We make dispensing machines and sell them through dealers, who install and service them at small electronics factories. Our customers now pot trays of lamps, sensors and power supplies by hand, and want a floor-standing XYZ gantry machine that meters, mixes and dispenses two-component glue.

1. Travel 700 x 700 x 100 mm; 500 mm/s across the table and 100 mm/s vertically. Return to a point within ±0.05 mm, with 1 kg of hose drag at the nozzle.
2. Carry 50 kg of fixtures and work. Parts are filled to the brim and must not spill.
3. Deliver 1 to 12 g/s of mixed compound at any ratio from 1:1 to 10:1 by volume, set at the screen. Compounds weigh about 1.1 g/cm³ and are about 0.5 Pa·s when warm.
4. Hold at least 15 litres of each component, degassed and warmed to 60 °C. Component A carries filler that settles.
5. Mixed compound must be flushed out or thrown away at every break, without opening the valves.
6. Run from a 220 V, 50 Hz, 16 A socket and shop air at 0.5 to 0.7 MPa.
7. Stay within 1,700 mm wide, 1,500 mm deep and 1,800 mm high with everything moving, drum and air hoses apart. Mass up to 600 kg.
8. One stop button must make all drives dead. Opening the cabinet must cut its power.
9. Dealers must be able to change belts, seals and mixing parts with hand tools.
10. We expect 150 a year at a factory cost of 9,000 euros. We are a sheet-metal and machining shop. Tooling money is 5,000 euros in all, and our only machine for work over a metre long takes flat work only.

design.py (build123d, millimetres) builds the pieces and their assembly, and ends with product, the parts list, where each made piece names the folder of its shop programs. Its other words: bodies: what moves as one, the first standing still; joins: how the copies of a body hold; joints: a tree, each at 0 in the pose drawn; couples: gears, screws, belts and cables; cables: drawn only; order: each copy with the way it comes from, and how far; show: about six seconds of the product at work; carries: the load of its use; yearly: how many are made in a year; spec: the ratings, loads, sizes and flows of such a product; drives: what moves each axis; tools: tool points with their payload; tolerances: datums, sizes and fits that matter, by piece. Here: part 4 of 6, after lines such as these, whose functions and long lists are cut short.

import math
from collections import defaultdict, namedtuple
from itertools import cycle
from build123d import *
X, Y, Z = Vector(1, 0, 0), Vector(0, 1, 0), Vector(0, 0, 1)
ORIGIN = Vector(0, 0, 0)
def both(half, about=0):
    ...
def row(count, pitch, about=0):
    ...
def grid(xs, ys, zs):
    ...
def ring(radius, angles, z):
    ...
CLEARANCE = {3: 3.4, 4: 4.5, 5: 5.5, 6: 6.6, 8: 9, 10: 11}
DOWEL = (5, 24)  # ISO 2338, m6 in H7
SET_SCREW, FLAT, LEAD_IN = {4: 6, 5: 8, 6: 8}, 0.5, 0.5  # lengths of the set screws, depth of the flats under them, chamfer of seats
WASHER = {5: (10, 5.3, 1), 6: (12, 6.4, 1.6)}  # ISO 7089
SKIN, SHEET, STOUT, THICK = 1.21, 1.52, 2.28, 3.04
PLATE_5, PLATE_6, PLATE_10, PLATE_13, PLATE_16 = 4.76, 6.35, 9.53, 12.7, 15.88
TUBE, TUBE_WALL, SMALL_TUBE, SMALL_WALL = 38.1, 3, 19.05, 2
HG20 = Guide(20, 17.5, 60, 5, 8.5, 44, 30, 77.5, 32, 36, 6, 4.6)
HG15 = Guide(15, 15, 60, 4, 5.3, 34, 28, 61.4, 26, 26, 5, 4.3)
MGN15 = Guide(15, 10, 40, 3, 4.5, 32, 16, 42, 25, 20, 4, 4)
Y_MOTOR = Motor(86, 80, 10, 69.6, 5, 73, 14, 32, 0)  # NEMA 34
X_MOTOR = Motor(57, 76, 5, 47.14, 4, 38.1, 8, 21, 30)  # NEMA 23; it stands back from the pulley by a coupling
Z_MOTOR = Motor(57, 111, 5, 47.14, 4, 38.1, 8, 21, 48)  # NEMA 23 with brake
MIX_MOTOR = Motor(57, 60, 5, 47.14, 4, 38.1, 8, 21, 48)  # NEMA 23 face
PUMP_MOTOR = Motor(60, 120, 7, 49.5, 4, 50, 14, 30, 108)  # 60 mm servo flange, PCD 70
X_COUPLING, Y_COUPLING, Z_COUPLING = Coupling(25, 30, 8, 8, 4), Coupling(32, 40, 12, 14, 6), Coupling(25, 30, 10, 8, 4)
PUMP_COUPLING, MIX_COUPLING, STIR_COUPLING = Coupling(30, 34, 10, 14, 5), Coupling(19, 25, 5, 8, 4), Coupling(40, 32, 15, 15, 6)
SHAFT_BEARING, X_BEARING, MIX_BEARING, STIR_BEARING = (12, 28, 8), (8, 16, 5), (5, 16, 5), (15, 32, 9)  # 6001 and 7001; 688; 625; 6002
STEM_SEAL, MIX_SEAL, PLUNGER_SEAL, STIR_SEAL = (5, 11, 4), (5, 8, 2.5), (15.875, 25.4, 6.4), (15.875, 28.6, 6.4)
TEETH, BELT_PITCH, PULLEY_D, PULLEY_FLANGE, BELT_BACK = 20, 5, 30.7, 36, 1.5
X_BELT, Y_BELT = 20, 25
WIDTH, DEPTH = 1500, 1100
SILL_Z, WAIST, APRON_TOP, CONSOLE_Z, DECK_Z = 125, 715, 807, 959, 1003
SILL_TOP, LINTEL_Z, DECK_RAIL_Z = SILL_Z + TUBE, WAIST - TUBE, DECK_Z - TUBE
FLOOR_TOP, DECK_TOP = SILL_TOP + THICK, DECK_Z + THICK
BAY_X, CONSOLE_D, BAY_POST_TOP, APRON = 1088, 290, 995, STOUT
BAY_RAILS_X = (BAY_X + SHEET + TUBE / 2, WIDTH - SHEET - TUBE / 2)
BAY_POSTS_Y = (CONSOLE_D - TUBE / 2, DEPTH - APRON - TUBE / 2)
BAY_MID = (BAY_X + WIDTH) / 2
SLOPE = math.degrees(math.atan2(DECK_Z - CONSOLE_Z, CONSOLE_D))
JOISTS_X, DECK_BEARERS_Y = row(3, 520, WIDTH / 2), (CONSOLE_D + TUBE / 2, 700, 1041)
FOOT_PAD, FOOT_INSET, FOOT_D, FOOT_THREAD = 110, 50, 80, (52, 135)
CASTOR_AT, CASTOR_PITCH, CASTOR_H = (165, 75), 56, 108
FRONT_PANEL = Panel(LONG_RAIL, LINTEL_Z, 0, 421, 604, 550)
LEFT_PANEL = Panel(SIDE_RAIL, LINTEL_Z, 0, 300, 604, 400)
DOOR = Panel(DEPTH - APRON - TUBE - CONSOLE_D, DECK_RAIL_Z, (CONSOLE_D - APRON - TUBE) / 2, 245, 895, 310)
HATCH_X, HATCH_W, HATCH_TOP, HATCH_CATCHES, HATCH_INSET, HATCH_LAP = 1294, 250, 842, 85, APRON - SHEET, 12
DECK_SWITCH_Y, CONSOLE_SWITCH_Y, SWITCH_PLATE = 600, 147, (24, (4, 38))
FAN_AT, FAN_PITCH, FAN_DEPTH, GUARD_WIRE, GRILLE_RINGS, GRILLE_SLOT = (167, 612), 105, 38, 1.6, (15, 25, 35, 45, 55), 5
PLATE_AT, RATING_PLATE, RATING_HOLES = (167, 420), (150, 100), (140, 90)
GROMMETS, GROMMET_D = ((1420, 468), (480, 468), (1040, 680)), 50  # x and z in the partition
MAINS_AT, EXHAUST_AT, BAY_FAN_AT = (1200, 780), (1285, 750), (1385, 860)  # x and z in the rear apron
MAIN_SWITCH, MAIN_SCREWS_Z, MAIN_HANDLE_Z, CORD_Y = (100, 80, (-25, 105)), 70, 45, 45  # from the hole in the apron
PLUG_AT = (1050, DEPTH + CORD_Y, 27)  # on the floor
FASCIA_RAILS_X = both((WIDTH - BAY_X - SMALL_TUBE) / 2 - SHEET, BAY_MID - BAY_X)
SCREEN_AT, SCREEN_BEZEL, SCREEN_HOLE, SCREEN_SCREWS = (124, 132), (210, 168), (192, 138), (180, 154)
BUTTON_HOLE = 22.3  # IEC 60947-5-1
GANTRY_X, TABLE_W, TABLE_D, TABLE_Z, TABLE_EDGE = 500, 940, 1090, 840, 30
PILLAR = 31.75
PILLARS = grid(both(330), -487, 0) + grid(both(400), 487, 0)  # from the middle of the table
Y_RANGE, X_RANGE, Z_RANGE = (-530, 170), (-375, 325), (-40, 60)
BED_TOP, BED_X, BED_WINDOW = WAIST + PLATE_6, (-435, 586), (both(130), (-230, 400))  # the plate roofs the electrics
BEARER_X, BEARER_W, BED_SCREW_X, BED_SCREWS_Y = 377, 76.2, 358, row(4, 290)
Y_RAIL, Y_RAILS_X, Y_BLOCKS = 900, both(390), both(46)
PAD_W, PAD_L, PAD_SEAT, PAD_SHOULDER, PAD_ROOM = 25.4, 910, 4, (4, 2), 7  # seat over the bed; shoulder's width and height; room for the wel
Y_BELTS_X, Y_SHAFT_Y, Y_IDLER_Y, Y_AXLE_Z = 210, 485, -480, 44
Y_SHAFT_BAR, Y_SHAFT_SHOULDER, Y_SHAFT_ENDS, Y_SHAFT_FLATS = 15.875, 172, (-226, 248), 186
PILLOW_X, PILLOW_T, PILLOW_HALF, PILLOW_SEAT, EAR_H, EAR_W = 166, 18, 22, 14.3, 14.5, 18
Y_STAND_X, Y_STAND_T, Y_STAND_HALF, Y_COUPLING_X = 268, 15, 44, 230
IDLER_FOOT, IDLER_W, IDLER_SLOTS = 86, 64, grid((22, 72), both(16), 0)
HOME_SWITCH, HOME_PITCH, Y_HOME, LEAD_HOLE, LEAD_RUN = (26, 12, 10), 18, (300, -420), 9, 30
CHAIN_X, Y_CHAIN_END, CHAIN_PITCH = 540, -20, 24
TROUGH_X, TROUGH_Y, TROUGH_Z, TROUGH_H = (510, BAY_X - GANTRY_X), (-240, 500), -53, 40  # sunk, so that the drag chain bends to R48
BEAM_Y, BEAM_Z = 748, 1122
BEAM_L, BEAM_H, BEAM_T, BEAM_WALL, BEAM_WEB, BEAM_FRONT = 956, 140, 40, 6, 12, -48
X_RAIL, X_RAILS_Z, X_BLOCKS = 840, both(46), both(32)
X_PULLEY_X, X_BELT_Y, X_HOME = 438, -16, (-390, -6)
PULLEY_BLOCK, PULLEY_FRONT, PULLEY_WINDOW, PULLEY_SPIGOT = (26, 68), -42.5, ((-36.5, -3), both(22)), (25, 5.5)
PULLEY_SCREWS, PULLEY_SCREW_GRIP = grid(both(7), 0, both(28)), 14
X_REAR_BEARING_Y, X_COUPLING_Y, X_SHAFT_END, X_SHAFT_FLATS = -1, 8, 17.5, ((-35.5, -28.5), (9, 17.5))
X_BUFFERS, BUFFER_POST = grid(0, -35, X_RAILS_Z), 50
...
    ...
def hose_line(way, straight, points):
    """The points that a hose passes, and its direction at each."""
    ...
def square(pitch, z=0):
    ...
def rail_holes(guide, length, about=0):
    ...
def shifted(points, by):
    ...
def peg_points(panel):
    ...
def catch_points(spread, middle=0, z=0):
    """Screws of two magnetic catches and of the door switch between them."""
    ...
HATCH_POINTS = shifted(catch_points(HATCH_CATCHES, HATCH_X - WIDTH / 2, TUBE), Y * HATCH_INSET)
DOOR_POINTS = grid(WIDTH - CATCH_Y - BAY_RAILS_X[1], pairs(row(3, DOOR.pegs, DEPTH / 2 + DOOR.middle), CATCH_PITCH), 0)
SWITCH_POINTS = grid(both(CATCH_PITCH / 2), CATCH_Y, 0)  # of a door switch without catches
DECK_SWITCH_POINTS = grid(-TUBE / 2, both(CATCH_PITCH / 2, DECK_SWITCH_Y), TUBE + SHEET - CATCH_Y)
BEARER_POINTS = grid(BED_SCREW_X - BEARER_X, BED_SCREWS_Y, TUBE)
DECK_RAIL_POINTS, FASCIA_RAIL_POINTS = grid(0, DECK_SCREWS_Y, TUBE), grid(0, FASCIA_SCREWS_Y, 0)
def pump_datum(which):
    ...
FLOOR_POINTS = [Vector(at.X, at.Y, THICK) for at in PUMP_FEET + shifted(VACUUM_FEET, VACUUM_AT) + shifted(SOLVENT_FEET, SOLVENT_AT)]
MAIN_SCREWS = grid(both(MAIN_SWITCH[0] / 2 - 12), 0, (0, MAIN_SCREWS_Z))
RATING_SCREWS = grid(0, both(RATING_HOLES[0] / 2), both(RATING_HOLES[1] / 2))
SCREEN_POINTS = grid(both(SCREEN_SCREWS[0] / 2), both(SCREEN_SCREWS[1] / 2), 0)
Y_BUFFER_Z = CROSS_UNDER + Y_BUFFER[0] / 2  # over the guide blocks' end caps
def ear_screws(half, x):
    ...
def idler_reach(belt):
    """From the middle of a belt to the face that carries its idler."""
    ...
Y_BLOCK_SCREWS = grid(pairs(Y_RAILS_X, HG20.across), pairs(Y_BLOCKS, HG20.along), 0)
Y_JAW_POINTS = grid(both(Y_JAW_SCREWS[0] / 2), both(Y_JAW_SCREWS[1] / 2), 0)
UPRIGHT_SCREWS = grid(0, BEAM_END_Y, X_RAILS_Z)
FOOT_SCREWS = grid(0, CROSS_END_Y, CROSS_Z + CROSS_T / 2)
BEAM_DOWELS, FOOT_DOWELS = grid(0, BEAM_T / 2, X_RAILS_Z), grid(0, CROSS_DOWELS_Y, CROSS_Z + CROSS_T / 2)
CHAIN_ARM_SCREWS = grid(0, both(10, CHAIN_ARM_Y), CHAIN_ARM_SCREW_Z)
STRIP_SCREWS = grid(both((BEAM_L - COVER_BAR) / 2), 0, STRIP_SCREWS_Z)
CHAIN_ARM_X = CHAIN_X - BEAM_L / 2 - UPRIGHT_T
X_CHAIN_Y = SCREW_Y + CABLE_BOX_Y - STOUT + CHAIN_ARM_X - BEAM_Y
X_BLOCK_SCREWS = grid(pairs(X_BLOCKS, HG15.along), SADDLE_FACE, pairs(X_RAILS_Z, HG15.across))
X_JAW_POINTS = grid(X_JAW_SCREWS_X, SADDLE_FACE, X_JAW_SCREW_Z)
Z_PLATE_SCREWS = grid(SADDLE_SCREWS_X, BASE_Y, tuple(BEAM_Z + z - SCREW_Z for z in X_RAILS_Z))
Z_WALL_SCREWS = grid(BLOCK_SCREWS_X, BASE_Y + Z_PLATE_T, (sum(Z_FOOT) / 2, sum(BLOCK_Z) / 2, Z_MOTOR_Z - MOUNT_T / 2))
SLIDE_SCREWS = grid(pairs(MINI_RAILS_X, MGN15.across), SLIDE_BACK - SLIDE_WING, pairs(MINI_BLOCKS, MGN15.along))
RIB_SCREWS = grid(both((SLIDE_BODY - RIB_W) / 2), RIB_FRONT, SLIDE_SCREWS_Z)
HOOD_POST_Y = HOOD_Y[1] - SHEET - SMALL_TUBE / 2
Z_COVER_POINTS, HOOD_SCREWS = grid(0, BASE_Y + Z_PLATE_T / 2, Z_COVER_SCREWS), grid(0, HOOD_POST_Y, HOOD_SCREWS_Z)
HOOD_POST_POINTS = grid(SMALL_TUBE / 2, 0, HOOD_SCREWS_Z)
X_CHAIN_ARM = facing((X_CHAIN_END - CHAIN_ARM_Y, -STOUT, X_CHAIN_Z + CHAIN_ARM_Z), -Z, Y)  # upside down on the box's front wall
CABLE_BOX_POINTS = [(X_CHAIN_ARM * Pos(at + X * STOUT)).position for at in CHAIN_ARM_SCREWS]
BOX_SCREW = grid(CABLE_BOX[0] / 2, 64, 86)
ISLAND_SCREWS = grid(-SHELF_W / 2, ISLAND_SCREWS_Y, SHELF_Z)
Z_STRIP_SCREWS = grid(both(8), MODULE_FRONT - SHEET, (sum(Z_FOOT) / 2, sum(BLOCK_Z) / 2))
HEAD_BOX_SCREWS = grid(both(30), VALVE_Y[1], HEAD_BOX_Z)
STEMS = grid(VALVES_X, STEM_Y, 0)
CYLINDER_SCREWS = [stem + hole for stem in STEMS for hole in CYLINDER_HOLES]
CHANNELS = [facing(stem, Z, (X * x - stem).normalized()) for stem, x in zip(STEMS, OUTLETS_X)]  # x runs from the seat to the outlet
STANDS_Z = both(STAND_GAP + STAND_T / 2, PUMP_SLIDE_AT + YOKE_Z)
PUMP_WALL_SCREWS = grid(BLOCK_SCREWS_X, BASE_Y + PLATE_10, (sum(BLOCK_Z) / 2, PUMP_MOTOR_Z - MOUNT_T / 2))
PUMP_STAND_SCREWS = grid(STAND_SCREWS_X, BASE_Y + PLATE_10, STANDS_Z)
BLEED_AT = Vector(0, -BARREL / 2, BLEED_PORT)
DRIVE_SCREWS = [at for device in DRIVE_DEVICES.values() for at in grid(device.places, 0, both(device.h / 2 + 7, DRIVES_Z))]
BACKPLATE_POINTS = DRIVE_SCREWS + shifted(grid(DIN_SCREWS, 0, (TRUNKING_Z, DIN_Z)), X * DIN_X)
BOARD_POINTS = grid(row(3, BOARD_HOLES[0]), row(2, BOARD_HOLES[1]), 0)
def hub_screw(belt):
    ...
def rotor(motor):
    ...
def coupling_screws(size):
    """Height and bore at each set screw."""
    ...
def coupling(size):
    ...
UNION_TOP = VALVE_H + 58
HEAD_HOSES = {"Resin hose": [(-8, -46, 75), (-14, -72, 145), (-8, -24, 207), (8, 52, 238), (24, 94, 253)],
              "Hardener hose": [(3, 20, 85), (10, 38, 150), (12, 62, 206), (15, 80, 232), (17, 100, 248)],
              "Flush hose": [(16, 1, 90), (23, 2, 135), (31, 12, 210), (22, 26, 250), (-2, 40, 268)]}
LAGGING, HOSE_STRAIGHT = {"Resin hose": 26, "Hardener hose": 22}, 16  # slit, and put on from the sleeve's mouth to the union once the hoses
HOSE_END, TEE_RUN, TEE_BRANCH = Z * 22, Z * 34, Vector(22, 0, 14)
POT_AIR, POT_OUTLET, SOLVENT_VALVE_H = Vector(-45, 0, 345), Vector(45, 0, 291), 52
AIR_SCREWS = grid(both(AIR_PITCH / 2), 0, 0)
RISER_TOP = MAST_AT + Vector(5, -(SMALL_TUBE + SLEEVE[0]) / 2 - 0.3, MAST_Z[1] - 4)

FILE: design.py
def make_sleeve_tie():
    """Round the top of the riser and the mast."""
    mast = MAST_AT - RISER_TOP
    with BuildPart() as p:
        with BuildSketch():
            for grow, mode in ((1.8, Mode.ADD), (0, CUT)):
                r, half = SLEEVE[0] / 2 + grow, SMALL_TUBE / 2 + grow
                Circle(r + 0.05, mode=mode)
                Polygon((r, 0), (0.75 * r, 0.66 * r), (mast.X + half, mast.Y + half), (mast.X - half, mast.Y + half), (-r, 0), align=None, mode=mode)
        extrude(amount=9)
    return p.part


def make_sleeve_holder():
    """A P-clip round the sleeve, whose tab lies on the post."""
    (t, w), face = HOLDER_BAND, HOLDER_SCREWS[0].X
    with BuildPart() as p:
        boss([HOLDER_AT - Y * w / 2], Y, SLEEVE[0] + t, w)
        block((face, face + t), both(w / 2, POST_Y), (HOLDER_SCREWS[0].Z - 8, HOLDER_AT.Z))
        drill([HOLDER_AT - Y * w / 2], Y, SLEEVE[0] + 0.1, w)
        drill(HOLDER_SCREWS, X, CLEARANCE[5], t)
    return p.part


MIXER_PLUG = Vector(14, 0, 33)


def make_mixer_connector():
    """A panel socket with its angle plug, as one piece."""
    with BuildPart() as p:
        turned([(0, -9), (12, -9), (12, 0), (16, 0), (16, 3), (13, 3), (13, 20), (15, 22), (15, 38), (11, 41), (0, 41)])
        boss([MIXER_PLUG], -X, 11, MIXER_PLUG.X)
    return p.part


def make_mains_plug():
    with BuildPart() as p:
        turned([(0, 0), (24, 0), (30, 22), (46, 34), (46, 78), (2 * PLUG_AT[2], 80), (2 * PLUG_AT[2], 88), (43.5, 88), (43.5, 124), (38, 124), (38, 90), (0, 90)])
        boss(ring(12.5, (0, 120, 240), 90), Z, 5, 32)
    return p.part


def make_quick_coupler():
    with BuildPart() as p:
        turned([(8, 0), (22, 0), (22, 18), (18, 20), (18, 30), (22, 32), (22, 44), (14, 46), (14, 62), (8, 62)], [Z * 11], X)
    return p.part


# ---- Bought: controls. Panel parts have their M22 barrel under z = 0.

def panel_barrel():
    disc(22, -16, 0)
    block(both(7.5), both(7.5), (-45, -16), 2)


def make_stop_switch():
    with BuildPart() as p:
        panel_barrel()
        turned([(0, 0), (29, 0), (29, 8), (27, 10), (23, 10), (23, 2), (0, 2)])
    return p.part


def make_reset_switch():
    return make_stop_switch()


def make_start_switch():
    return make_stop_switch()


def make_stop_button():
    with BuildPart() as p:
        turned([(0, 6), (22.9, 6), (22.9, 20), (40, 22), (40, 29), (32, 33), (0, 35)])
    return p.part


def make_start_button():
    with BuildPart() as p:
        turned([(0, 5), (22.9, 5), (22.9, 13), (20, 14.5), (0, 15)])
    return p.part


def make_reset_button():
    return make_start_button()


def make_key_switch():
    with BuildPart() as p:
        panel_barrel()
        turned([(0, 0), (29, 0), (29, 8), (20, 14), (0, 14)])
        prism([(-4, 14), (4, 14), (4, 20), (11, 24, 3), (11, 40, 6), (-11, 40, 6), (-11, 24, 3), (-4, 20)], X, both(1.2))
    return p.part


def make_legend_plate():
    with BuildPart() as p:
        block(both(16), (-36, 16), (0, 1.5), 3)
        block(both(14), (-34, -19), (1.5, 3), 1)
        disc(BUTTON_HOLE, 0, 1.5, CUT)
    return p.part


def make_regulator():
    with BuildPart() as p:
        panel_barrel()
        turned([(0, 0), (48, 0), (48, 2), (18, 4), (18, 12), (36, 14), (36, 26), (0, 28)])
        drill(ring(21, row(6, 60), 12), Z, 12, 17)
    return p.part


def bulkhead(bore):
    with BuildPart() as p:
        disc(22, -12, 0)
        hexagon(27, 0, 6)
        turned([(0, 6), (24, 6), (24, 20), (17, 26), (0, 26)])
        disc(bore, -12, 26, CUT)
    return p.part


def make_cable_gland():
    return bulkhead(13)


def make_air_inlet():
    return bulkhead(8.5)


def make_exhaust_union():
    return make_air_inlet()


SCREEN_GLASS = (both(78), both(50))


def make_touchscreen():
    with BuildPart() as p:
        block(both(SCREEN_BEZEL[0] / 2), both(SCREEN_BEZEL[1] / 2), (0, 8), 7)
        chamfer(p.edges().group_by(Axis.Z)[-1], 2)
        block(both(SCREEN_HOLE[0] / 2 - 1), both(SCREEN_HOLE[1] / 2 - 1), (-30, 0), 3)
        block(*SCREEN_GLASS, (5, 8), mode=CUT)
        tap_through(SCREEN_POINTS, Z, 4, 6)
    return p.part


def make_touchscreen_glass():
    with BuildPart() as p:
        block(*SCREEN_GLASS, (5, 6.5))
    return p.part


def make_din_rail():
    side = [(13.5, 0), (13.5, 6.5), (17.5, 6.5), (17.5, 7.5), (12.5, 7.5), (12.5, 1)]
    with BuildPart() as p:
        prism([(-y, z) for z, y in side] + [(-y, -z) for z, y in reversed(side)], X, both(DIN_L / 2))
        drill(grid(DIN_SCREWS, 0, 0), -Y, CLEARANCE[5], 1)
    return p.part


def make_trunking():
    """Slotted wiring duct between the two rows of devices."""
    depth, half = TRUNKING[0], TRUNKING[1] / 2
    with BuildPart() as p:
        block(both(DIN_L / 2), (-depth, 0), both(half))
        block(both(DIN_L / 2), (-depth, -2), both(half - 1.5), mode=CUT)
        with Locations(grid(TRUNKING_SLOTS, -depth / 2 - 7, 0)):
            Box(8, depth, 2 * half, mode=CUT)
        drill(grid(DIN_SCREWS, 0, 0), -Y, CLEARANCE[5], 2)
    return p.part


def terminals(device, y, z, way):
    drill(grid(row(max(2, int(device.w // 12)), 10), y, z), way, 5, 3)


def make_din_device(name):
    """A case whose foot clips over the top hat rail; it faces -y."""
    device = DIN_DEVICES[name]
    xs = both(device.w / 2)
    with BuildPart() as p:
        block(xs, (-0.7 * device.d, -7.5), both(device.h / 2))
        block(xs, (-device.d, -7.5), both(device.h / 2 - 15), 2, X)
        for side in (-1, 1):
            prism([(-7.5, side * 17.55), (-6.45, side * 17.55), (-6.45, side * 17), (-3, side * 17.55), (-3, side * 19), (-7.5, side * 19)], X, xs)
        terminals(device, -0.7 * device.d, both(device.h / 2 - 7), Y)
    return p.part


def make_drive_device(name):
    """A case with an ear at each end, cooling fins and a plug-in terminal; it faces -y."""
    device = DRIVE_DEVICES[name]
    with BuildPart() as p:
        block(both(device.w / 2), (-3, 0), both(device.h / 2 + 13))
        block(both(device.w / 2), (-device.d, 0), both(device.h / 2))
        for y in row(5, device.d / 7, -device.d / 2):
            block((device.w / 2 - 8, device.w / 2), both(device.d / 24, y), both(device.h / 2), mode=CUT)
        block(both(6), (-device.d - 10, -device.d), both(device.h / 2 - 15))
        drill(grid(0, 0, both(device.h / 2 + 7)), -Y, CLEARANCE[4], 3)
    return p.part


# ---- Where each copy goes, in the order in which it is fitted

PLACES, ORDER, JOINS, JOINTS, COUPLES, DRIVES = defaultdict(list), [], [], [], [], []
BODIES = defaultdict(list, frame=[])


def numbers(vector):
    return [round(v, 4) + 0 for v in Vector(vector)]


def join(how, copies, *others):
    """Joins each of the copies to each of the others."""
    JOINS.extend([a, b, how] for a in ([copies] if isinstance(copies, str) else copies) for b in others)


class Bench:
    """Fits copies to one body, in the coordinates of a datum, and keeps the steps."""

    def __init__(self, body, datum=Location(), steps=ORDER):
        self.body, self.datum, self.steps = body, datum, steps

    def at(self, place):
        return Bench(self.body, self.datum * place, self.steps)

    def on(self, body):
        return Bench(body, self.datum, self.steps)

    def aside(self):
        return Bench(self.body, self.datum, [])

    def point(self, at):
        return (self.datum * Pos(Vector(at))).position

    def way(self, way):
        return numbers(self.point(way) - self.datum.position)

    def copy(self, piece, place=Location()):
        PLACES[piece].append(self.datum * (place if isinstance(place, Location) else Pos(place)))
        BODIES[self.body].append(name := f"{piece}-{len(PLACES[piece])}")
        return name

    def step(self, names, way=Z, travel=60, path=None, **how):
        if path:
            how = {"path": [self.way(move) for move in path]}
        self.steps.append({"put": list(names), **(how or {"from": self.way(way), "travel": travel})} if self.steps else {"put": list(names)})
        return names

    def put(self, piece, place=Location(), way=Z, travel=60, **how):
        return self.step([self.copy(piece, place)], way, travel, **how)[0]

    def each(self, piece, places, way=Z, travel=60, **how):
        return self.step([self.copy(piece, place) for place in places], way, travel, **how)

    def stand(self, piece, points, way=Z, travel=25, **how):
        """Copies whose z axis looks along way, and which come from there."""
        return self.each(piece, [facing(p, way) for p in points], way, travel, **how)

    def screws(self, kind, size, length, points, way, grip=0, travel=0, **how):
        """Screws from the side way, with their heads grip beyond the points."""
        return self.stand(f"{kind} screw M{size}x{length}", shifted(points, way * grip), way, travel or length + 2, **how)

    def rivet_nuts(self, host, size, points, way):
        """Set after coating; points and way are in the coordinates of the copy host."""
        piece, k = host.rsplit("-", 1)
        join("crimp", Bench(self.body, PLACES[piece][int(k) - 1], self.steps).stand(f"Rivet nut M{size}", points, way, 15), host)

    def earth_stud(self, at, way, lug, wall):
        self.put("Earth stud", facing(at, way, lug), way, 20)
        self.stand("Nut M6", [at - way * wall], -way)

    def glands(self, points, way, wall, piece="Cable gland"):
        for at in points:
            self.stand(piece, [at], way)
            self.stand("Ring nut", [at - way * wall], -way)

    def unit(self, fixed, moving, body, place=Location(), way=Z, travel=60):
        """The two parts of a bought unit."""
        return self.step([self.copy(fixed, place), self.on(body).copy(moving, place)], way, travel)

    def group(self, name, bench, way=Z, travel=100, **how):
        self.steps.append({"group": name, "steps": bench.steps})
        self.step(["@" + name], way, travel, **how)

    def joint(self, name, kind, moves=None, at=ORIGIN, axis=Z, **more):
        JOINTS.append({"name": name, "type": kind, "on": self.body, "moves": moves or name, "at": numbers(self.point(at)), "axis": self.way(axis), **more})

    def set_screws(self, heights_and_bores, size=4):
        self.screws("Set", size, SET_SCREW[size], [Vector(bore / 2 - FLAT, 0, z) for z, bore in heights_and_bores], X, SET_SCREW[size], 14)

    def tighten(self, coupling):
        self.set_screws(coupling_screws(coupling), coupling.screw)

    def motor(self, case, rotor, size, body, screw, turn=0):
        """A motor with its face on this datum; its rotor turns on a hinge named as the body."""
        pair = self.step([self.copy(case, Rot(0, 0, turn)), self.on(body).copy(rotor)], Z, size.reach + 10)
        self.screws("Cap", size.screw, screw, square(size.pitch), Z, size.flange, size.length + screw)
        self.joint(body, "hinge", at=Y * -size.offset)
        return pair


def drive(joint, pair, rated, peak, speed, **more):
    DRIVES.append({"joint": joint, "by": pair, "rated": rated, "peak": peak, "speed": speed, **more})


SHOP = Bench("frame")
SIDES = {"front": Pos(WIDTH / 2, 0, 0), "rear": Pos(WIDTH / 2, DEPTH, 0) * Rot(0, 0, 180),
         "left": Pos(0, DEPTH / 2, 0) * Rot(0, 0, -90), "right": Pos(WIDTH, DEPTH / 2, 0) * Rot(0, 0, 90)}
PANELS = (FRONT_PANEL, FRONT_PANEL, LEFT_PANEL, DOOR)
FASCIA = Pos(BAY_X, 0, CONSOLE_Z) * Rot(SLOPE, 0, 0)
DECK_SWITCH = facing((BAY_RAILS_X[1] - TUBE / 2, DECK_SWITCH_Y, DECK_Z + SHEET), X, -Y)  # their plungers point up
CONSOLE_SWITCH = FASCIA * facing((FASCIA_RAILS_X[1] - SMALL_TUBE / 2 - THICK, CONSOLE_SWITCH_Y, SHEET), X, -Y)
BED = SHOP.at(Pos(GANTRY_X, DEPTH / 2, BED_TOP))
BRIDGE = Bench("bridge", Pos(GANTRY_X, BEAM_Y, BEAM_Z))
CARRIAGE = Bench("carriage", Pos(CARRIAGE_X, SCREW_Y, SCREW_Z))
HEAD = Bench("head", Pos(CARRIAGE_X, HEAD_Y, HEAD_Z))
BELT_TURN = 360 / (TEETH * BELT_PITCH)  # degrees of a pulley for a millimetre of belt


def weld_frame():
    """MIG welded in a jig and powder coated as one; the sheets are stitch welded."""
    front_left, rear_left, front_right, rear_right = SHOP.each("Corner post", grid(both((WIDTH - TUBE) / 2, WIDTH / 2), both((DEPTH - TUBE) / 2, DEPTH / 2), SILL_Z))
    ends = {"front": (front_left, front_right), "rear": (rear_left, rear_right), "left": (front_left, rear_left), "right": (front_right, rear_right)}

    def between_posts(piece, side, z):
        join("weld", rail := SHOP.at(SIDES[side]).put(piece, Z * z, -Y), *ends[side])
        return rail

    sills = [between_posts(piece, side, SILL_Z) for piece, side in zip(("Long sill", "Long sill", "Left sill", "Right sill"), SIDES)]
    joists = SHOP.each("Joist", grid(JOISTS_X, DEPTH / 2, SILL_Z))
    join("weld", joists, *sills[:2])
    for x, y, turn in ((0, 0, 0), (WIDTH, 0, 90), (WIDTH, DEPTH, 180), (0, DEPTH, 270)):
        join("weld", SHOP.put("Foot pad", Pos(x, y, SILL_Z) * Rot(0, 0, turn), -Z), sills[y > 0], sills[2 + (x > 0)])
    for at in castor_points():
        join("weld", SHOP.put("Castor pad", at, -Z), sills[at.Y > DEPTH / 2], joists[-(at.X > WIDTH / 2)])
    join("weld", floor := SHOP.put("Floor pan", Z * SILL_TOP, Z, 600), *sills, *joists)
    join("weld", door_post := SHOP.put("Door post", Vector(BAY_RAILS_X[1], BAY_POSTS_Y[0], SILL_TOP)), sills[3])
    join("weld", partition := SHOP.put("Partition", Y * (CONSOLE_D - SHEET), Z, 100), floor)
    flat = SHOP.aside()  # the bed frame is welded first, and both rail seats are cut on it while it still lies flat on the router
    lintels = [flat.at(SIDES[side]).put(piece, Z * LINTEL_Z, -Y) for piece, side in zip(("Front lintel", "Rear lintel"), SIDES)]
    bed, halves = flat.at(BED.datum), [Rot(0, 0, turn) for turn in (180, 0)]
    join("weld", bearers := bed.each("Bed bearer", [half * Pos(BEARER_X, 0, LINTEL_Z - BED_TOP) for half in halves]), *lintels, partition)
    for pad, bearer in zip(bed.each("Rail pad", [half * Pos(Y_RAILS_X[1], 0, -PLATE_6) for half in halves]), bearers):
        join("weld", pad, bearer)
    SHOP.group("bed frame", flat)
    for rail, side in zip(lintels, SIDES):
        join("weld", rail, *ends[side])
    lintels.append(between_posts("Left lintel", "left", LINTEL_Z))
    join("weld", bay_joist := SHOP.put("Joist", Vector(BAY_X + TUBE / 2, DEPTH / 2, LINTEL_Z)), *lintels[:2])
    join("weld", BED.put("Chain trough", way=-X), bay_joist)
    posts = SHOP.each("Bay post", grid(BAY_RAILS_X[0], BAY_POSTS_Y, WAIST) + grid(BAY_RAILS_X[1], BAY_POSTS_Y[1], WAIST))
    for upper, lower in zip(posts, (bay_joist, lintels[1], rear_right)):
        join("weld", upper, lower)
    rails = SHOP.each("Deck rail", grid(BAY_RAILS_X, 0, DECK_RAIL_Z))
    join("weld", rails[0], *posts[:2])
    join("weld", rails[1], door_post, posts[2])
    join("weld", SHOP.each("Deck bearer", grid(BAY_MID, DECK_BEARERS_Y, DECK_RAIL_Z)), *rails)
    join("weld", wall := SHOP.put("Bay wall", X * BAY_X, -X), *posts[:2], rails[0])
    join("weld", side := SHOP.put("Bay side", X * (WIDTH - SHEET), X), door_post, posts[2], rails[1])
    join("weld", SHOP.put("Fan panel", X * (WIDTH - SHEET), X), door_post)
    ledges = SHOP.at(FASCIA).each("Fascia rail", grid(FASCIA_RAILS_X, 0, 0))
    for rail, skin in zip(ledges, (wall, side)):
        join("weld", rail, skin)
    join("weld", plate := SHOP.at(CONSOLE_SWITCH).put("Switch plate", way=-Z), ledges[1])
    join("weld", left := SHOP.put("Left apron", way=-X), front_left, rear_left, lintels[2])
    join("weld", front := SHOP.put("Front apron", way=-Y), left, wall, side, front_left, front_right, lintels[0])
    join("weld", SHOP.put("Hatch stop", Vector(HATCH_X, APRON, HATCH_TOP), Y), front)
    join("weld", SHOP.put("Rear apron", Y * (DEPTH - APRON), Y), left, wall, side, rear_left, rear_right, lintels[1])
    for rail, panel in zip(sills, PANELS):
        SHOP.rivet_nuts(rail, 4, peg_points(panel), Z)
    for rail, panel in zip(lintels, PANELS):
        SHOP.rivet_nuts(rail, 4, catch_points(panel.pegs), -Z)
    for hosts, size, points, way in (([lintels[0]], 4, HATCH_POINTS, Z), ([rails[1]], 4, DOOR_POINTS, -Z),
                                     ([rails[1]], 4, DECK_SWITCH_POINTS, -X), ([plate], 4, SWITCH_POINTS, -Z), (ledges, 4, FASCIA_RAIL_POINTS, Z),
                                     (rails, 5, DECK_RAIL_POINTS, Z), (bearers, 6, BEARER_POINTS, Z), ([floor], 6, FLOOR_POINTS, Z)):
        for host in hosts:
            SHOP.rivet_nuts(host, size, points, way)
    join("snap", SHOP.each("Grommet", [facing((x, CONSOLE_D - SHEET, z), Y) for x, z in GROMMETS], -Y, 20), partition)


def castor_points():
    return grid((CASTOR_AT[0], WIDTH - CASTOR_AT[0]), (CASTOR_AT[1], DEPTH - CASTOR_AT[1]), SILL_Z)


def fit_feet():
    """The machine stands on its feet with the castors off the floor."""
    pads = shifted(castor_points(), Z * -PLATE_6)
    for at in pads:
        SHOP.unit("Castor", "Castor wheel", "frame", Pos(at) * Rot(0, 0, 90 if at.Y < DEPTH / 2 else -90), -Z, 8)
    SHOP.screws("Cap", 6, 10, [at + hole for at in pads for hole in square(CASTOR_PITCH)], -Z, 3)
    for k, at in enumerate(grid((FOOT_INSET, WIDTH - FOOT_INSET), (FOOT_INSET, DEPTH - FOOT_INSET), 0)):
        foot = SHOP.at(Pos(at)).aside()
        foot.unit("Foot", "Foot spindle", "frame")
        foot.put("Foot nut", Z * (SILL_Z - PLATE_16 - 8))
        SHOP.group(f"foot {k + 1}", foot, -Z, 45)


def fit_fan(fan, name, wall):
    """It blows in through the grille in a wall."""
    guarded = fan.aside()
    drive(name, guarded.unit("Fan", "Fan rotor", name), 0.02, 0.03, 15600)
    guarded.put("Fan guard", Z * FAN_DEPTH)
    guarded.screws("Button", 4, 8, square(FAN_PITCH, FAN_DEPTH), Z, GUARD_WIRE)
    fan.group(name, guarded, Z, 60)
    fan.joint(name, "hinge")
    fan.screws("Button", 4, 8, square(FAN_PITCH), -Z, wall)


def fit_main_switch():
    """In its own box outside the rear apron. The cord enters underneath, and the machine's feed leaves through its back."""
    wall = SHOP.at(Pos(MAINS_AT[0], DEPTH, MAINS_AT[1]))
    pair = wall.unit("Main switch", "Main handle", "main switch", way=Y)
    wall.joint("main switch", "hinge", at=(0, MAIN_SWITCH[1], MAIN_HANDLE_Z), axis=Y, range=(0, 90), holds_by=pair)
    wall.screws("Button", 4, 8, MAIN_SCREWS, -Y, APRON)
    wall.stand("Cable gland", [Y * -APRON], -Y, path=[Y * -200, Z * 300])
    wall.stand("Cable gland", grid(0, CORD_Y, MAIN_SWITCH[2][0]), -Z)
    SHOP.put("Mains plug", facing(PLUG_AT, -X))


def fit_electrics():
    plate = SHOP.at(Pos(0, BACKPLATE_Y, 0)).aside()
    plate.rivet_nuts(plate.put("Backplate"), 4, BACKPLATE_POINTS, -Y)
    rail = plate.put("DIN rail", Vector(DIN_X, 0, DIN_Z), -Y)
    plate.screws("Button", 4, 10, shifted(grid(DIN_SCREWS, 0, DIN_Z), X * DIN_X), -Y, 1)
    plate.put("Trunking", Vector(DIN_X, 0, TRUNKING_Z), -Y)
    plate.screws("Button", 4, 10, shifted(grid(DIN_SCREWS, 0, TRUNKING_Z), X * DIN_X), -Y, 2)
    for name, device in DIN_DEVICES.items():
        join("snap", plate.each(name, grid(device.places, 0, DIN_Z), -Y, 20), rail)
    for name, device in DRIVE_DEVICES.items():
        plate.each(name, grid(device.places, 0, DRIVES_Z), -Y)
    plate.screws("Button", 4, 12, DRIVE_SCREWS, -Y, 3)
    board = plate.at(facing((BOARD_X, 0, DRIVES_Z), -Y, X))
    board.stand("Board standoff", BOARD_POINTS)
    board.stand("Nut M3", shifted(BOARD_POINTS, Z * -STOUT), -Z)
    board.put("Valve board", Z * BOARD_STANDOFF)
    board.screws("Button", 3, 6, BOARD_POINTS, Z, BOARD_STANDOFF + BOARD[2])
    plate.earth_stud(PLATE_EARTH, -Y, Z, STOUT)
    plate.screws("Cap", 6, 30, BACKPLATE_BOLTS, -Y)
    plate.stand("Backplate spacer", shifted(BACKPLATE_BOLTS, Y * STOUT), Y, 35)
    SHOP.group("backplate", plate, -Y, 320)
    SHOP.stand("Nut M6", shifted(BACKPLATE_BOLTS, Y * CONSOLE_D), Y)
    SHOP.earth_stud(FRAME_EARTH + Z * FLOOR_TOP, Z, -X, THICK)
    fit_fan(SHOP.at(facing((WIDTH - SHEET, *FAN_AT), -X, Y)), "fan", SHEET)
    fit_fan(SHOP.at(facing((BAY_FAN_AT[0], DEPTH - APRON, BAY_FAN_AT[1]), -Y, X)), "bay fan", APRON)  # past the heaters first, then the solvent pot
    rating = SHOP.at(Pos(WIDTH, *PLATE_AT))
    rating.put("Rating plate", way=X)
    rating.screws("Button", 3, 8, RATING_SCREWS, X, SKIN)
    rating.stand("Nut M3", shifted(RATING_SCREWS, X * -SHEET), -X)
    fit_main_switch()


def fit_guides(bench, guide, rail, block, length, rails, blocks, body, screw):
    """Rails along x on the bench's z = 0; the blocks run on from the end."""
    bench.each(rail, grid(0, rails, 0))
    bench.screws("Cap", guide.screw, screw, grid(rail_holes(guide, length), rails, 0), Z, guide.height - guide.sunk)
    for x in sorted(blocks):
        bench.on(body).each(block, grid(x, rails, 0), X, (length + guide.block_l) / 2 - x + 1)


def fit_home_switch(bench):
    bench.put("Home switch", travel=20)
    bench.screws("Cap", 3, 16, grid(both(HOME_PITCH / 2), 0, 0), Z, HOME_SWITCH[2])


def fit_slide(module, slide_at, body, rotor):
    """Guides, slide and ball screw of a screw module."""
    guides = module.at(facing((0, BASE_Y, MINI_RAIL_Z), -Y, Z))
    fit_guides(guides, MGN15, "Mini rail", "Mini block", MINI_RAIL, MINI_RAILS_X, [slide_at - MINI_RAIL_Z + z for z in MINI_BLOCKS], body, 12)
    slide = module.at(Pos(0, 0, slide_at)).on(body)
    slide.put("Slide", way=-Y)
    slide.screws("Cap", 3, 12, SLIDE_SCREWS, -Y)
    screw, nut = module.step([module.on(rotor).copy("Ball screw"), slide.copy("Ball nut", Z * SLIDE_Z[1])], Z, SCREW_L)
    slide.screws("Cap", 5, 20, NUT_HOLES, Z, SLIDE_Z[1] + NUT_FLANGE)
    return screw, nut


def fit_screw_bearings(module, rotor):
    """Two angular-contact bearings back to back: the retainer clamps the outer rings, the lock nut the inner ones."""
    module.put("Bearing block")
    for z in (0, SHAFT_BEARING[2]):
        module.unit("Screw bearing outer", "Screw bearing inner", rotor, Z * z)
    module.put("Bearing retainer", Z * RETAINER_Z)
    module.screws("Cap", 4, 10, square(RETAINER_PITCH, RETAINER_Z), Z, THICK)
    module.on(rotor).put("Bearing spacer", Z * RETAINER_Z)
    module.on(rotor).put("Lock nut", Z * (RETAINER_Z + SPACER[2]))


def piped_barrel(barrel, end):
    """Hoses join the runs of the two barrels' tees. The far branches take the feed and the delivery; across the near ones lies the relief valve."""
    body = barrel.put("Pump barrel")
    join("press", barrel.put("Plunger seal", facing(Z * (PLUNGER_BUSH[2] + PLUNGER_SEAL[2]), -Z), -Z, 25), body)
    barrel.put("Plunger bush", way=-Z, travel=20)
    barrel.stand("Bleed valve", [BLEED_AT], -Y)
    inlet = -X if end == "far" else X  # toward the rear on both
    for way, valve in ((inlet, "Inlet check valve"), (-inlet, "Outlet check valve")):
        port = barrel.at(facing(way * BARREL / 2 + Z * BARREL_PORT, way, -Y))
        port.put(valve, travel=20)
        tee = port.at(Pos(0, 0, CHECK_L))
        tee.put("Hose tee", travel=20)
        tee.put("Feed hose end", TEE_RUN, travel=20)
        branch = tee.at(facing(TEE_BRANCH, X, Y))
        if end == "near" and way != inlet:
            branch.put("Relief valve", travel=20)
            branch = branch.at(Pos(0, 0, RELIEF_L))
        branch.put("Feed hose end" if end == "far" and way == inlet else "Delivery hose end", travel=20)
    return barrel


def fit_pump(which):
    """Two opposed plungers on one slide: one barrel fills through its inlet valve while the other delivers."""
    name, rotor = f"pump {which}", f"pump {which} rotor"
    pump = SHOP.at(pump_datum(which)).aside()
    pump.put("Pump base")
    fit_home_switch(pump.at(facing((0, BASE_Y, PUMP_HOME), -Y, X)))
    screw, nut = fit_slide(pump, PUMP_SLIDE_AT, name, rotor)
    fit_screw_bearings(pump, rotor)
    pump.put("Pump motor mount", way=-Y)
    pump.screws("Sunk", 5, 20, PUMP_WALL_SCREWS, Y)
    shaft = pump.on(rotor).at(Pos(0, 0, SCREW_STEP))
    shaft.put("Pump coupling")
    motor = pump.at(Pos(0, 0, PUMP_MOTOR_Z)).motor("Pump motor", "Pump rotor", PUMP_MOTOR, rotor, 16, turn=180)
    shaft.tighten(PUMP_COUPLING)
    slide = pump.on(name).at(Pos(0, 0, PUMP_SLIDE_AT))
    slide.put("Plunger yoke", way=-Y)
    slide.screws("Cap", 5, 16, RIB_SCREWS, -Y, YOKE_T - 5.5)
    stands = [facing(Z * z, Z * side, X * side) for z, side in zip(STANDS_Z, (-1, 1))]
    pump.each("Barrel stand", stands, -Y)
    pump.screws("Sunk", 8, 25, PUMP_STAND_SCREWS, Y)
    for place, end in zip(stands, ("far", "near")):
        stand = pump.at(place * Pos(0, PLUNGER_Y, STAND_T / 2))
        stand.on(name).put("Plunger", facing(Z * (YOKE_LUG / 2 - STAND_GAP - STAND_T), -Z), Z, 135)
        stand.group(f"{name} {end} barrel", piped_barrel(stand.aside(), end), Z, 55)
        stand.screws("Cap", 6, 60, square(BARREL_PITCH), Z, BARREL_GRIP, 105)  # tightened with the plunger run in
    SHOP.group(name, pump, path=[Z * 30, X * 760])
    SHOP.at(pump_datum(which)).screws("Cap", 6, 20, PUMP_BOLTS, -Y)
    pump.joint(name, "slide", at=Z * PUMP_SLIDE_AT, range=both(PUMP_STROKE))
    COUPLES.append({"follows": rotor, "drive": name, "ratio": -360 / SCREW_LEAD, "between": [screw, nut], "unit": True})
    drive(name, motor, 700, 2000, 60)


def fit_services():
    SHOP.put("Solvent tank", Vector(*SOLVENT_AT, FLOOR_TOP), Y, 720)
    SHOP.screws("Cap", 6, 14, shifted(SOLVENT_FEET, (*SOLVENT_AT, FLOOR_TOP)), Z, 3)
    SHOP.put("Solvent valve", POT_OUTLET + Vector(*SOLVENT_AT, FLOOR_TOP), Z, 20)
    SHOP.glands(grid(EXHAUST_AT[0], DEPTH, EXHAUST_AT[1]), Y, APRON, "Exhaust union")
    SHOP.put("Vacuum pump", Vector(*VACUUM_AT, FLOOR_TOP), Y, 330)
    SHOP.put("Liquid trap", VACUUM_INLET + Vector(*VACUUM_AT, FLOOR_TOP), Z, 20)
    SHOP.screws("Cap", 6, 30, shifted(VACUUM_FEET, (*VACUUM_AT, FLOOR_TOP)), Z, 19)
    for piece, (x, z) in (("Air set", AIR_SET_AT), ("Solenoid manifold", MANIFOLD_AT)):
        SHOP.put(piece, Vector(x, CONSOLE_D, z), Y, 30)
        SHOP.screws("Button", 4, 8, shifted(AIR_SCREWS, (x, CONSOLE_D, z)), -Y, SHEET)

def fit_chain_end(bench, sheet):
    bench.put("Chain end")
    bench.screws("Button", 4, 10, grid(both(CHAIN_PITCH / 2), 0, 0), Z, 2)
    bench.stand("Nut M4", grid(both(CHAIN_PITCH / 2), 0, -sheet), -Z)


def fit_y_chain_arm(bench):
    """The chain hangs under the arm, whose back bears on the upright."""
    bench.put("Chain arm")
    bench.screws("Button", 4, 10, CHAIN_ARM_SCREWS, X, STOUT)
    fit_chain_end(bench.at(facing((CHAIN_ARM_X, CHAIN_ARM_Y, CHAIN_ARM_Z - STOUT), -Z, -X)), STOUT)


def fit_x_chain_arm(bench):
    """The arm is upside down and hooks round the box's wall."""
    arm = bench.aside()
    arm.put("Chain arm")
    fit_chain_end(arm.at(facing((CHAIN_ARM_X, CHAIN_ARM_Y, CHAIN_ARM_Z), Z, -X)), STOUT)
    bench.group("X chain arm", arm, Z, 60)
    bench.screws("Button", 4, 10, CHAIN_ARM_SCREWS, -X)


def fit_y_axis():
    """One stepper turns the cross shaft, whose two belts pull both ends of the cross plate."""
    bed = BED.aside()
    bed.put("Bed plate")
    axle = bed.at(facing((0, Y_SHAFT_Y, Y_AXLE_Z), X, Z))
    shaft, pulleys = axle.aside(), []
    bar = shaft.on("Y rotor").put("Cross shaft")
    for side in (-1, 1):
        end = shaft.at(facing(ORIGIN, Z * side, X))
        outer, inner = end.unit("Shaft bearing outer", "Shaft bearing inner", "Y rotor", Z * Y_SHAFT_SHOULDER, Z, 90)
        join("press", inner, bar)
        join("press", outer, end.put("Pillow block", facing((-Y_AXLE_Z, 0, PILLOW_X), X, Z), Z, 90))
        wheel = end.on("Y rotor").at(facing(Z * Y_BELTS_X, -Z, X))
        pulleys.append(wheel.put("Y pulley", way=-Z, travel=70))
        wheel.set_screws([(hub_screw(Y_BELT), SHAFT_BEARING[0])])
    coupling = shaft.on("Y rotor").at(Pos(0, 0, Y_COUPLING_X))
    coupling.put("Y coupling")
    bed.group("cross shaft", shaft)
    bed.put("Y motor stand", Vector(Y_STAND_X, Y_SHAFT_Y, 0), X, 30)
    stands = ear_screws(PILLOW_HALF, both(PILLOW_X + PILLOW_T / 2)) + ear_screws(Y_STAND_HALF, Y_STAND_X + Y_STAND_T / 2)
    bed.screws("Cap", 6, 20, shifted(stands, Y * Y_SHAFT_Y), Z, EAR_H)
    motor = axle.at(Pos(0, 0, Y_STAND_X + Y_STAND_T)).motor("Y motor", "Y rotor", Y_MOTOR, "Y rotor", 20)
    axle.on("Y rotor").at(Pos(0, 0, Y_COUPLING_X)).tighten(Y_COUPLING)
    idlers = []
    for side, name in ((-1, "left Y idler"), (1, "right Y idler")):
        bracket = bed.at(facing((side * (Y_BELTS_X - idler_reach(Y_BELT)), Y_IDLER_Y, 0), Z, X * -side))
        bracket.put("Idler bracket")
        bracket.stand("Washer M6", shifted(IDLER_SLOTS, Z * PLATE_5))
        bracket.screws("Cap", 6, 14, IDLER_SLOTS, Z, PLATE_5 + WASHER[6][2])
        hub = bracket.at(facing((-idler_reach(Y_BELT), 0, Y_AXLE_Z), X))
        idlers.append((name, hub.unit("Y idler hub", "Y idler", name, way=-Z, travel=20)[1]))
        hub.screws("Cap", 8, 45, [ORIGIN], -Z, Y_BELT / 2 + 2.5)
        hub.stand("Nut M8", [Z * (idler_reach(Y_BELT) + PLATE_5)])
        bed.joint(name, "hinge", at=(side * Y_BELTS_X, Y_IDLER_Y, Y_AXLE_Z), axis=X)
    for at in PILLARS:
        pillar = bed.at(Pos(at) * Rot(0, 0, 180 * (at.Y > 0)))
        pillar.put("Table pillar")
        pillar.stand("Y buffer", grid(0, PILLAR / 2, Y_BUFFER_Z), Y, 12)
    bed.screws("Cap", 8, 20, PILLARS, -Z, PLATE_6)
    fit_home_switch(bed.at(Pos(*Y_HOME)))
    BED.group("bed", bed, Z, 300)
    BED.screws("Cap", 6, 16, grid(both(BED_SCREW_X), BED_SCREWS_Y, 0), Z)
    bridge_y = BEAM_Y + CROSS_Y - DEPTH / 2
    fit_guides(BED.at(facing(Z * PAD_SEAT, Z, -Y)), HG20, "Y rail", "Y block", Y_RAIL, Y_RAILS_X, [y - bridge_y for y in Y_BLOCKS], "bridge", 16)
    fit_chain_end(BED.at(Pos(CHAIN_X, Y_CHAIN_END, TROUGH_Z)), SHEET)
    BED.joint("Y", "slide", "bridge", (0, bridge_y, HG20.height), Y, range=Y_RANGE)
    drive("Y", motor, 190, 280, 500)
    return pulleys, idlers


def fit_x_drive(beam):
    """The pulley runs between two bearings of its own; the motor behind the beam gives it only torque."""
    place = beam.at(Pos(X_PULLEY_X, 0, 0))
    unit = place.aside()
    housing, axle = unit.put("X pulley block"), unit.at(facing(ORIGIN, Y, X))
    bearings = [axle.unit("X bearing outer", "X bearing inner", "X rotor", Z * y, way, 15) for y, way in ((PULLEY_FRONT, -Z), (X_REAR_BEARING_Y, Z))]
    wheel = axle.on("X rotor").at(facing(Z * X_BELT_Y, -Z, X))
    pulley = wheel.put("X pulley", way=X)
    shaft = axle.on("X rotor").put("X shaft", way=-Z, travel=70)
    for outer, inner in bearings:
        join("press", outer, housing)
        join("glue", inner, shaft)  # retaining compound
    wheel.set_screws([(hub_screw(X_BELT), X_BEARING[0])])
    place.group("X pulley block", unit, -Y, 30)
    place.screws("Cap", 4, 20, PULLEY_SCREWS, -Y, PULLEY_SCREW_GRIP, 55)
    coupling = place.on("X rotor").at(facing(Y * X_COUPLING_Y, Y, X))
    coupling.put("X coupling")
    motor = place.at(facing(Y * BEAM_T, Y, X)).motor("X motor", "X rotor", X_MOTOR, "X rotor", 12, turn=-90)
    coupling.tighten(X_COUPLING)  # through the open end of the beam
    return motor, pulley


def fit_beam(beam):
    """The X module, up to the saddle."""
    face, saddle_x = beam.at(facing(ORIGIN, -Y, X)), CARRIAGE_X - GANTRY_X
    fit_guides(face, HG15, "X rail", "X block", X_RAIL, X_RAILS_Z, [saddle_x + x for x in X_BLOCKS], "carriage", 20)
    fit_home_switch(face.at(Pos(*X_HOME)))
    motor, pulley = fit_x_drive(beam)
    beam.put("Tensioner", X * -X_PULLEY_X, -X)
    hub = beam.at(facing((-X_PULLEY_X, X_BELT_Y, 0), Y))
    idler = hub.unit("X idler hub", "X idler", "X idler", way=-Z)[1]
    hub.screws("Cap", 8, 50, [ORIGIN], -Z, X_BELT / 2 + 2.5)
    hub.joint("X idler", "hinge")
    belt = beam.put("X belt", facing(Y * X_BELT_Y, Y, X), in_place="threaded")
    saddle = beam.on("carriage").at(Pos(saddle_x, 0, 0))
    jaw = saddle.put("X belt jaw", Y * -HG15.block_h, -Y)
    saddle.put("X belt cap", Y * -HG15.block_h, path=[Z * 2, Y * -60])
    saddle.screws("Cap", 4, 12, shifted(X_CLAMP_SCREWS, Y * -HG15.block_h), Z, PULLEY_D / 2 + X_CAP_T - 4.5)
    saddle.put("Saddle", way=-Y)
    saddle.screws("Cap", 4, 10, X_BLOCK_SCREWS, -Y, -4.5)
    saddle.screws("Cap", 4, 16, X_JAW_POINTS, -Y, -4.5)
    beam.joint("X", "slide", "carriage", (saddle_x, -HG15.height, 0), X, range=X_RANGE)
    COUPLES.append({"follows": "X rotor", "drive": "X", "ratio": BELT_TURN, "between": [pulley, jaw], "belt": belt})
    COUPLES.append({"follows": "X idler", "drive": "X rotor", "between": [idler, pulley], "belt": belt})
    drive("X", motor, 90, 125, 500)


def fit_bridge(pulleys, idlers):
    bridge = BRIDGE.aside()
    beam = bridge.put("Beam")
    fit_beam(bridge)
    cross = Pos(0, CROSS_Y, CROSS_Z)
    bridge.put("Left upright", X * -BEAM_L / 2, -X)
    tie = bridge.put("Cross plate", cross, -Z)
    bridge.put("Right upright", X * BEAM_L / 2, X)
    for side in (-1, 1):
        end = bridge.at(Pos(side * BEAM_L / 2, 0, 0))
        end.screws("Cap", 6, 20, UPRIGHT_SCREWS + FOOT_SCREWS, X * side, UPRIGHT_T - 6.5)
        for dowels, member in ((BEAM_DOWELS, beam), (FOOT_DOWELS, tie)):
            join("press", end.stand("Dowel pin", shifted(dowels, X * side * (UPRIGHT_T - DOWEL[1])), X * side, 30), member)
        end.stand("Buffer post", X_BUFFERS, X * -side, 12)
        end.stand("Small buffer", shifted(X_BUFFERS, X * -side * BUFFER_POST), X * -side, 12)
        end.put("Cover bar", Vector(-side * COVER_BAR / 2, COVER_BAR_Y, 0), -Y)
        end.screws("Cap", 4, 20, grid(0, COVER_BAR_Y, BAR_SCREWS_Z), X * side, UPRIGHT_T - 4.5)
        end.put("Cable duct", Vector((side > 0) * UPRIGHT_T + DUCT_PROUD, UPRIGHT_BACK, 0), Y)
        end.screws("Button", 4, 8, grid(side * UPRIGHT_T / 2, UPRIGHT_BACK, DUCT_SCREWS_Z), Y, STOUT)
    bridge.screws("Cap", 5, 40, grid(-BEAM_L / 2, TENSION_Y, 0), -X, UPRIGHT_T)
    fit_y_chain_arm(bridge.at(Pos(BEAM_L / 2 + UPRIGHT_T, 0, 0)))
    bridge.put("Cable tray", way=Y)
    bridge.screws("Button", 4, 8, grid(TRAY_SCREWS_X, BEAM_T, TRAY_SCREW_Z), Y, SHEET)
    fit_chain_end(bridge.at(Pos(0, X_CHAIN_Y, TRAY_Z + SHEET) * Rot(0, 0, 90)), SHEET)
    for turn in (0, 180):
        cover = bridge.at(Rot(0, turn, 0))
        cover.put("Beam cover", travel=30)
        cover.screws("Button", 4, 8, grid(COVER_SCREWS_X, BEAM_T / 2, BEAM_H / 2), Z, SHEET)
    bridge.put("Beam strip", Y * BEAM_FRONT, -Y)
    bridge.screws("Button", 4, 12, STRIP_SCREWS, -Y, -BEAM_FRONT)
    BRIDGE.group("bridge", bridge, Z, 120)
    plate = BRIDGE.at(cross * Pos(0, 0, CROSS_T))
    plate.stand("Washer M5", Y_BLOCK_SCREWS, path=[Z * 100, Y * -300])
    plate.screws("Cap", 5, 25, Y_BLOCK_SCREWS, Z, WASHER[5][2], path=[Z * 100, Y * -300])
    jaws = plate.each("Y belt jaw", grid(both(Y_BELTS_X), 0, 0))
    belts = [BED.put("Y belt", facing((x, (Y_SHAFT_Y + Y_IDLER_Y) / 2, Y_AXLE_Z), X, Y), in_place="threaded") for x in both(Y_BELTS_X)]
    plate.each("Y belt cap", grid(both(Y_BELTS_X), 0, Y_JAW_T))
    plate.screws("Cap", 5, 30, [at + X * x for x in both(Y_BELTS_X) for at in Y_JAW_POINTS], Z, Y_JAW_T + Y_CAP_T, path=[Z * 100, Y * -300])
    COUPLES.append({"follows": "Y rotor", "drive": "Y", "ratio": -BELT_TURN, "between": [pulleys[1], jaws[1]], "belt": belts[1]})
    for pulley, (name, idler), belt in zip(pulleys, idlers, belts):
        COUPLES.append({"follows": name, "drive": "Y rotor", "between": [idler, pulley], "belt": belt})


def fit_z_axis():
    z = CARRIAGE
    z.put("Z plate", way=-Y)
    z.screws("Cap", 5, 16, Z_PLATE_SCREWS, -Y, -5.5)
    fit_home_switch(z.at(facing((0, BASE_Y, Z_HOME), -Y, X)))
    screw, nut = fit_slide(z, Z_SLIDE_AT, "head", "Z rotor")
    fit_screw_bearings(z, "Z rotor")
    z.stand("Small buffer", shifted(Z_BUFFERS, Z * BLOCK_Z[0]), -Z, 12)
    z.put("Z foot", way=-Y)
    z.stand("Small buffer", shifted(Z_BUFFERS, Z * Z_FOOT[1]), Z, 12)
    z.put("Z motor mount", way=-Y)
    z.screws("Cap", 5, 16, Z_WALL_SCREWS, Y, -5.5)
    shaft = z.on("Z rotor").at(Pos(0, 0, COUPLING_Z))
    shaft.put("Z coupling")
    motor = z.at(Pos(0, 0, Z_MOTOR_Z)).motor("Z motor", "Z rotor", Z_MOTOR, "Z rotor", 16)
    shaft.tighten(Z_COUPLING)
    z.put("Z strip", way=-Y)
    z.screws("Button", 3, 6, Z_STRIP_SCREWS, -Y)
    z.put("Z guard", way=-Z)
    z.screws("Button", 4, 8, GUARD_SCREWS, Y, THICK)
    z.put("Left Z cover", X * -MODULE_W / 2, -X)
    z.screws("Button", 4, 8, Z_COVER_POINTS, -X, MODULE_W / 2 + SHEET)
    housing = z.aside()  # TIG welded
    hood = housing.put("Z hood")
    posts = housing.each("Hood post", [facing((side * (MODULE_W - SMALL_TUBE) / 2, HOOD_POST_Y, 0), Z, X * side) for side in (-1, 1)], -Y, 100)
    join("weld", posts, hood)
    spacers = housing.each("Box spacer", BOX_SPACERS, Y)
    box = housing.put("Cable box", Y * CABLE_BOX_Y, Y)
    join("weld", spacers, hood, box)
    join("weld", housing.put("Cable box cap", Vector(0, CABLE_BOX_Y, CABLE_BOX_Z[1])), box)
    for post in posts:
        housing.rivet_nuts(post, 4, HOOD_POST_POINTS, X)
    housing.rivet_nuts(box, 4, CABLE_BOX_POINTS, -Y)
    x, high = CABLE_PORT
    join("snap", housing.put("Hood grommet", facing((x, HOOD_Y[1] - SHEET, high), Y), -Y, 100), hood)
    join("snap", housing.put("Box grommet", facing((x, CABLE_BOX_Y + SMALL_WALL, high), -Y), Y, 15), box)
    housing.glands([Vector(*HOOD_GLAND, HOOD_Z[1])], Z, SHEET)
    housing.put("Mixer connector", HOOD_SOCKET, travel=20)
    housing.stand("Lock nut", [HOOD_SOCKET - Z * SHEET], -Z)
    housing.stand("Cable anchor", shifted(BOX_SCREW, (-SMALL_WALL, CABLE_BOX_Y, 0)), -X, path=[Z * -160])
    housing.screws("Button", 4, 8, shifted(BOX_SCREW, Y * CABLE_BOX_Y), X)
    fit_x_chain_arm(housing.at(Pos(0, CABLE_BOX_Y, 0) * X_CHAIN_ARM))
    z.group("Z hood", housing, Z, 250)
    z.screws("Button", 4, 10, HOOD_SCREWS, -X, MODULE_W / 2 + SHEET)
    z.put("Right Z cover", X * MODULE_W / 2, X)
    z.screws("Button", 4, 8, Z_COVER_POINTS, X, MODULE_W / 2 + SHEET)
    z.screws("Button", 4, 10, HOOD_SCREWS, X, MODULE_W / 2 + SHEET)
    shelf = z.at(Pos(-MODULE_W / 2 - SHEET, 0, 0))
    shelf.put("Valve shelf", way=-X)
    shelf.screws("Cap", 5, 16, SHELF_SCREWS, -X, PLATE_5)
    shelf.step([shelf.copy("Valve island"), *(shelf.copy("Island solenoid", at) for at in grid((-36, -12), 0, SHELF_Z + 20))])
    shelf.screws("Cap", 4, 10, ISLAND_SCREWS, Z, 5)
    z.joint("Z", "slide", "head", Z * Z_SLIDE_AT, range=Z_RANGE)
    COUPLES.append({"follows": "Z rotor", "drive": "Z", "ratio": -360 / SCREW_LEAD, "between": [screw, nut], "unit": True})
    drive("Z", motor, 450, 670, 100, brake=True)


def fit_quarter_turn(port, valve, lever, name, ball):
    """A ball valve, drawn shut; the friction of its seats keeps the lever where it is set."""
    pair = port.unit(valve, lever, name, travel=PORT_DEPTH + 3)
    port.joint(name, "hinge", at=Z * ball, axis=X, range=(0, 90), holds_by=pair)


def fit_mixer_spindle(head, valve):
    """Each bearing is pressed on the bare shaft by its inner ring, with the anvil under the shaft's other end.
    The spindle is then pressed into the block by the upper outer ring and the spacer, so that no ball carries a pressing force."""
    spindle = head.aside()
    shaft = spindle.on("mixer").put("Mixer shaft")
    lower = spindle.unit("Mixer bearing outer", "Mixer bearing inner", "mixer", Z * (MIX_COLLAR_Z[0] - MIX_BEARING[2]), -Z, 50)
    spindle.put("Mixer spacer", Z * MIX_COLLAR_Z[0])
    upper = spindle.unit("Mixer bearing outer", "Mixer bearing inner", "mixer", Z * MIX_COLLAR_Z[1])
    head.group("mixer spindle", spindle, Z, 70)
    for outer, inner in (lower, upper):
        join("press", inner, shaft)
        join("press", outer, valve)
    return shaft


def fit_head():
    head = HEAD.aside()
    valve = head.put("Valve block")
    join("press", head.each("Valve seat", shifted(STEMS, Z * SEAT_Z), -Z, 20), valve)
    join("press", head.stand("Stem seal", shifted(STEMS, Z * (VALVE_H - STEM_BUSH[2] - STEM_SEAL[2]))), valve)
    head.stand("Stem bush", shifted(STEMS, Z * (VALVE_H - STEM_BUSH[2])))
    shaft = fit_mixer_spindle(head, valve)
    head.put("Gland plate", Z * VALVE_H)
    head.stand("Cylinder post", shifted(CYLINDER_SCREWS, Z * (VALVE_H + SHEET)))
    for which, at in zip("AB", STEMS):
        name, unit = f"valve {which}", head.at(Pos(at))
        drive(name, unit.unit("Valve cylinder", "Valve piston", name, Z * CYLINDER_Z), 75, 85, 50)  # 6 bar, less the spring and friction
        unit.on(name).put("Valve stem", Z * SEAT_Z, -Z, 55)
        unit.joint(name, "slide", at=Z * CYLINDER_Z, axis=-Z, range=(0, VALVE_LIFT))
    head.screws("Cap", 3, 45, CYLINDER_SCREWS, Z, CYLINDER_Z + CYLINDER_H)
    coupling = head.on("mixer").at(Pos(0, 0, MIX_COUPLING_Z))
    coupling.put("Mixer coupling")
    head.stand("Mixer post", square(MIX_MOTOR.pitch, VALVE_H + SHEET))
    head.put("Mixer motor plate", Z * (VALVE_H + SHEET + MIX_POST[2]))
    mount = head.at(Pos(0, 0, VALVE_H + SHEET + MIX_POST[2] + MIX_PLATE_T))
    motor = mount.step([mount.copy("Mixer motor", Rot(0, 0, -90)), mount.on("mixer").copy("Mixer rotor"), mount.copy("Mixer motor cap")])
    mount.screws("Cap", 4, 60, square(MIX_MOTOR.pitch), Z, MIX_MOTOR.flange)
    coupling.tighten(MIX_COUPLING)
    mount.joint("mixer", "hinge")
    drive("mixer", motor[:2], 0.2, 0.6, 12000)
    base = head.aside()
    body = base.put("Mixer base")
    join("press", base.put("Mixer seal", Z * BELL_Z, -Z, 20), body)
    base.each("Head gasket", [channel * Pos(0, 0, -GASKET_RECESS) for channel in CHANNELS])
    head.group("mixer base", base, -Z, 35)
    head.screws("Cap", 4, 20, BASE_SCREWS, -Z, BASE_SCREW_GRIP, 30)
    for side, lean in ((1, 0), (-1, PURGE_LEAN)):
        port = head.at(facing((side * VALVE_W / 2, FLUSH_Y, GALLERY_Z), X * side, Z.rotate(Axis.X, lean)))
        port.put("Flush valve", travel=15)
        port.stand("Flush union", [FLUSH_NIPPLE], X, 12)
    for which, at in zip("AB", grid(VALVES_X, VALVE_Y[0], GALLERY_Z)):
        fit_quarter_turn(head.at(facing(at, -Y, -Z)), "Sample cock", "Sample lever", f"sample cock {which}", COCK_BALL)
    unions = head.stand("Hose union", grid(VALVES_X, INLET_Y, VALVE_H))
    head.put("Head plate", way=Y)
    head.screws("Cap", 5, 16, VALVE_SCREWS, Y, HEAD_PLATE_T - 5.5)
    head.put("Head box", facing((0, VALVE_Y[1], HEAD_BOX_Z), -Y, X), -Y)
    head.screws("Cap", 4, 10, HEAD_BOX_SCREWS, -Y, 4)
    head.put("Sleeve post", way=X)
    head.screws("Cap", 5, 25, POST_SCREWS, X, SLEEVE_POST[0])
    head.put("Sleeve holder", way=X)
    head.screws("Cap", 5, 16, HOLDER_SCREWS, X, HOLDER_BAND[0])
    HEAD.group("head", head, -Y)
    HEAD.screws("Cap", 5, 16, grid(both(RIB_SCREWS[-1].X), VALVE_Y[1], HEAD_HOLES_Z[1:4:2]), -Y, -5.5)
    join("snap", HEAD.on("mixer").put("Mixing element", way=-Z, travel=20), shaft)
    mixer = HEAD.aside()
    tube = mixer.put("Mixing tube", Z * BELL_Z)
    mixer.put("Mixer nut", Z * (BELL_Z - BELL_T - MIX_NUT_THREAD - MIX_NUT_NECK), -Z, 190)
    join("press", mixer.put("Needle", Z * NOZZLE_Z, -Z, 10), tube)
    HEAD.group("mixing tube", mixer, path=[Z * -165, Y * -250, Z * 300])
    # The hoses come with their ends swaged on; the ferrules are left off
    for piece, x, union in zip(("Resin hose", "Hardener hose"), VALVES_X, unions):
        line, (points, ways) = HEAD.at(Pos(x, INLET_Y, UNION_TOP)), hose_line(Z, HOSE_STRAIGHT, HEAD_HOSES[piece])
        bands = [facing(at, X.cross(way), way) for at, way in zip(points, ways)]
        join("crimp", lagged := line.put(piece, travel=16), union)
        join("tie", line.put(f"{piece} tie", bands[2], in_place="tied"), lagged)
        if piece == "Resin hose":
            join("clamp", line.put("Lagging clip", bands[4], path=[ways[4] * 10, ways[5] * 46]), lagged)
    flush = Vector(VALVE_W / 2 + FLUSH_NIPPLE.Z, FLUSH_Y, GALLERY_Z + FLUSH_NIPPLE.X + FLUSH_UNION[0])
    join("crimp", HEAD.put("Flush hose", flush, Z, 14), "Flush union-1")
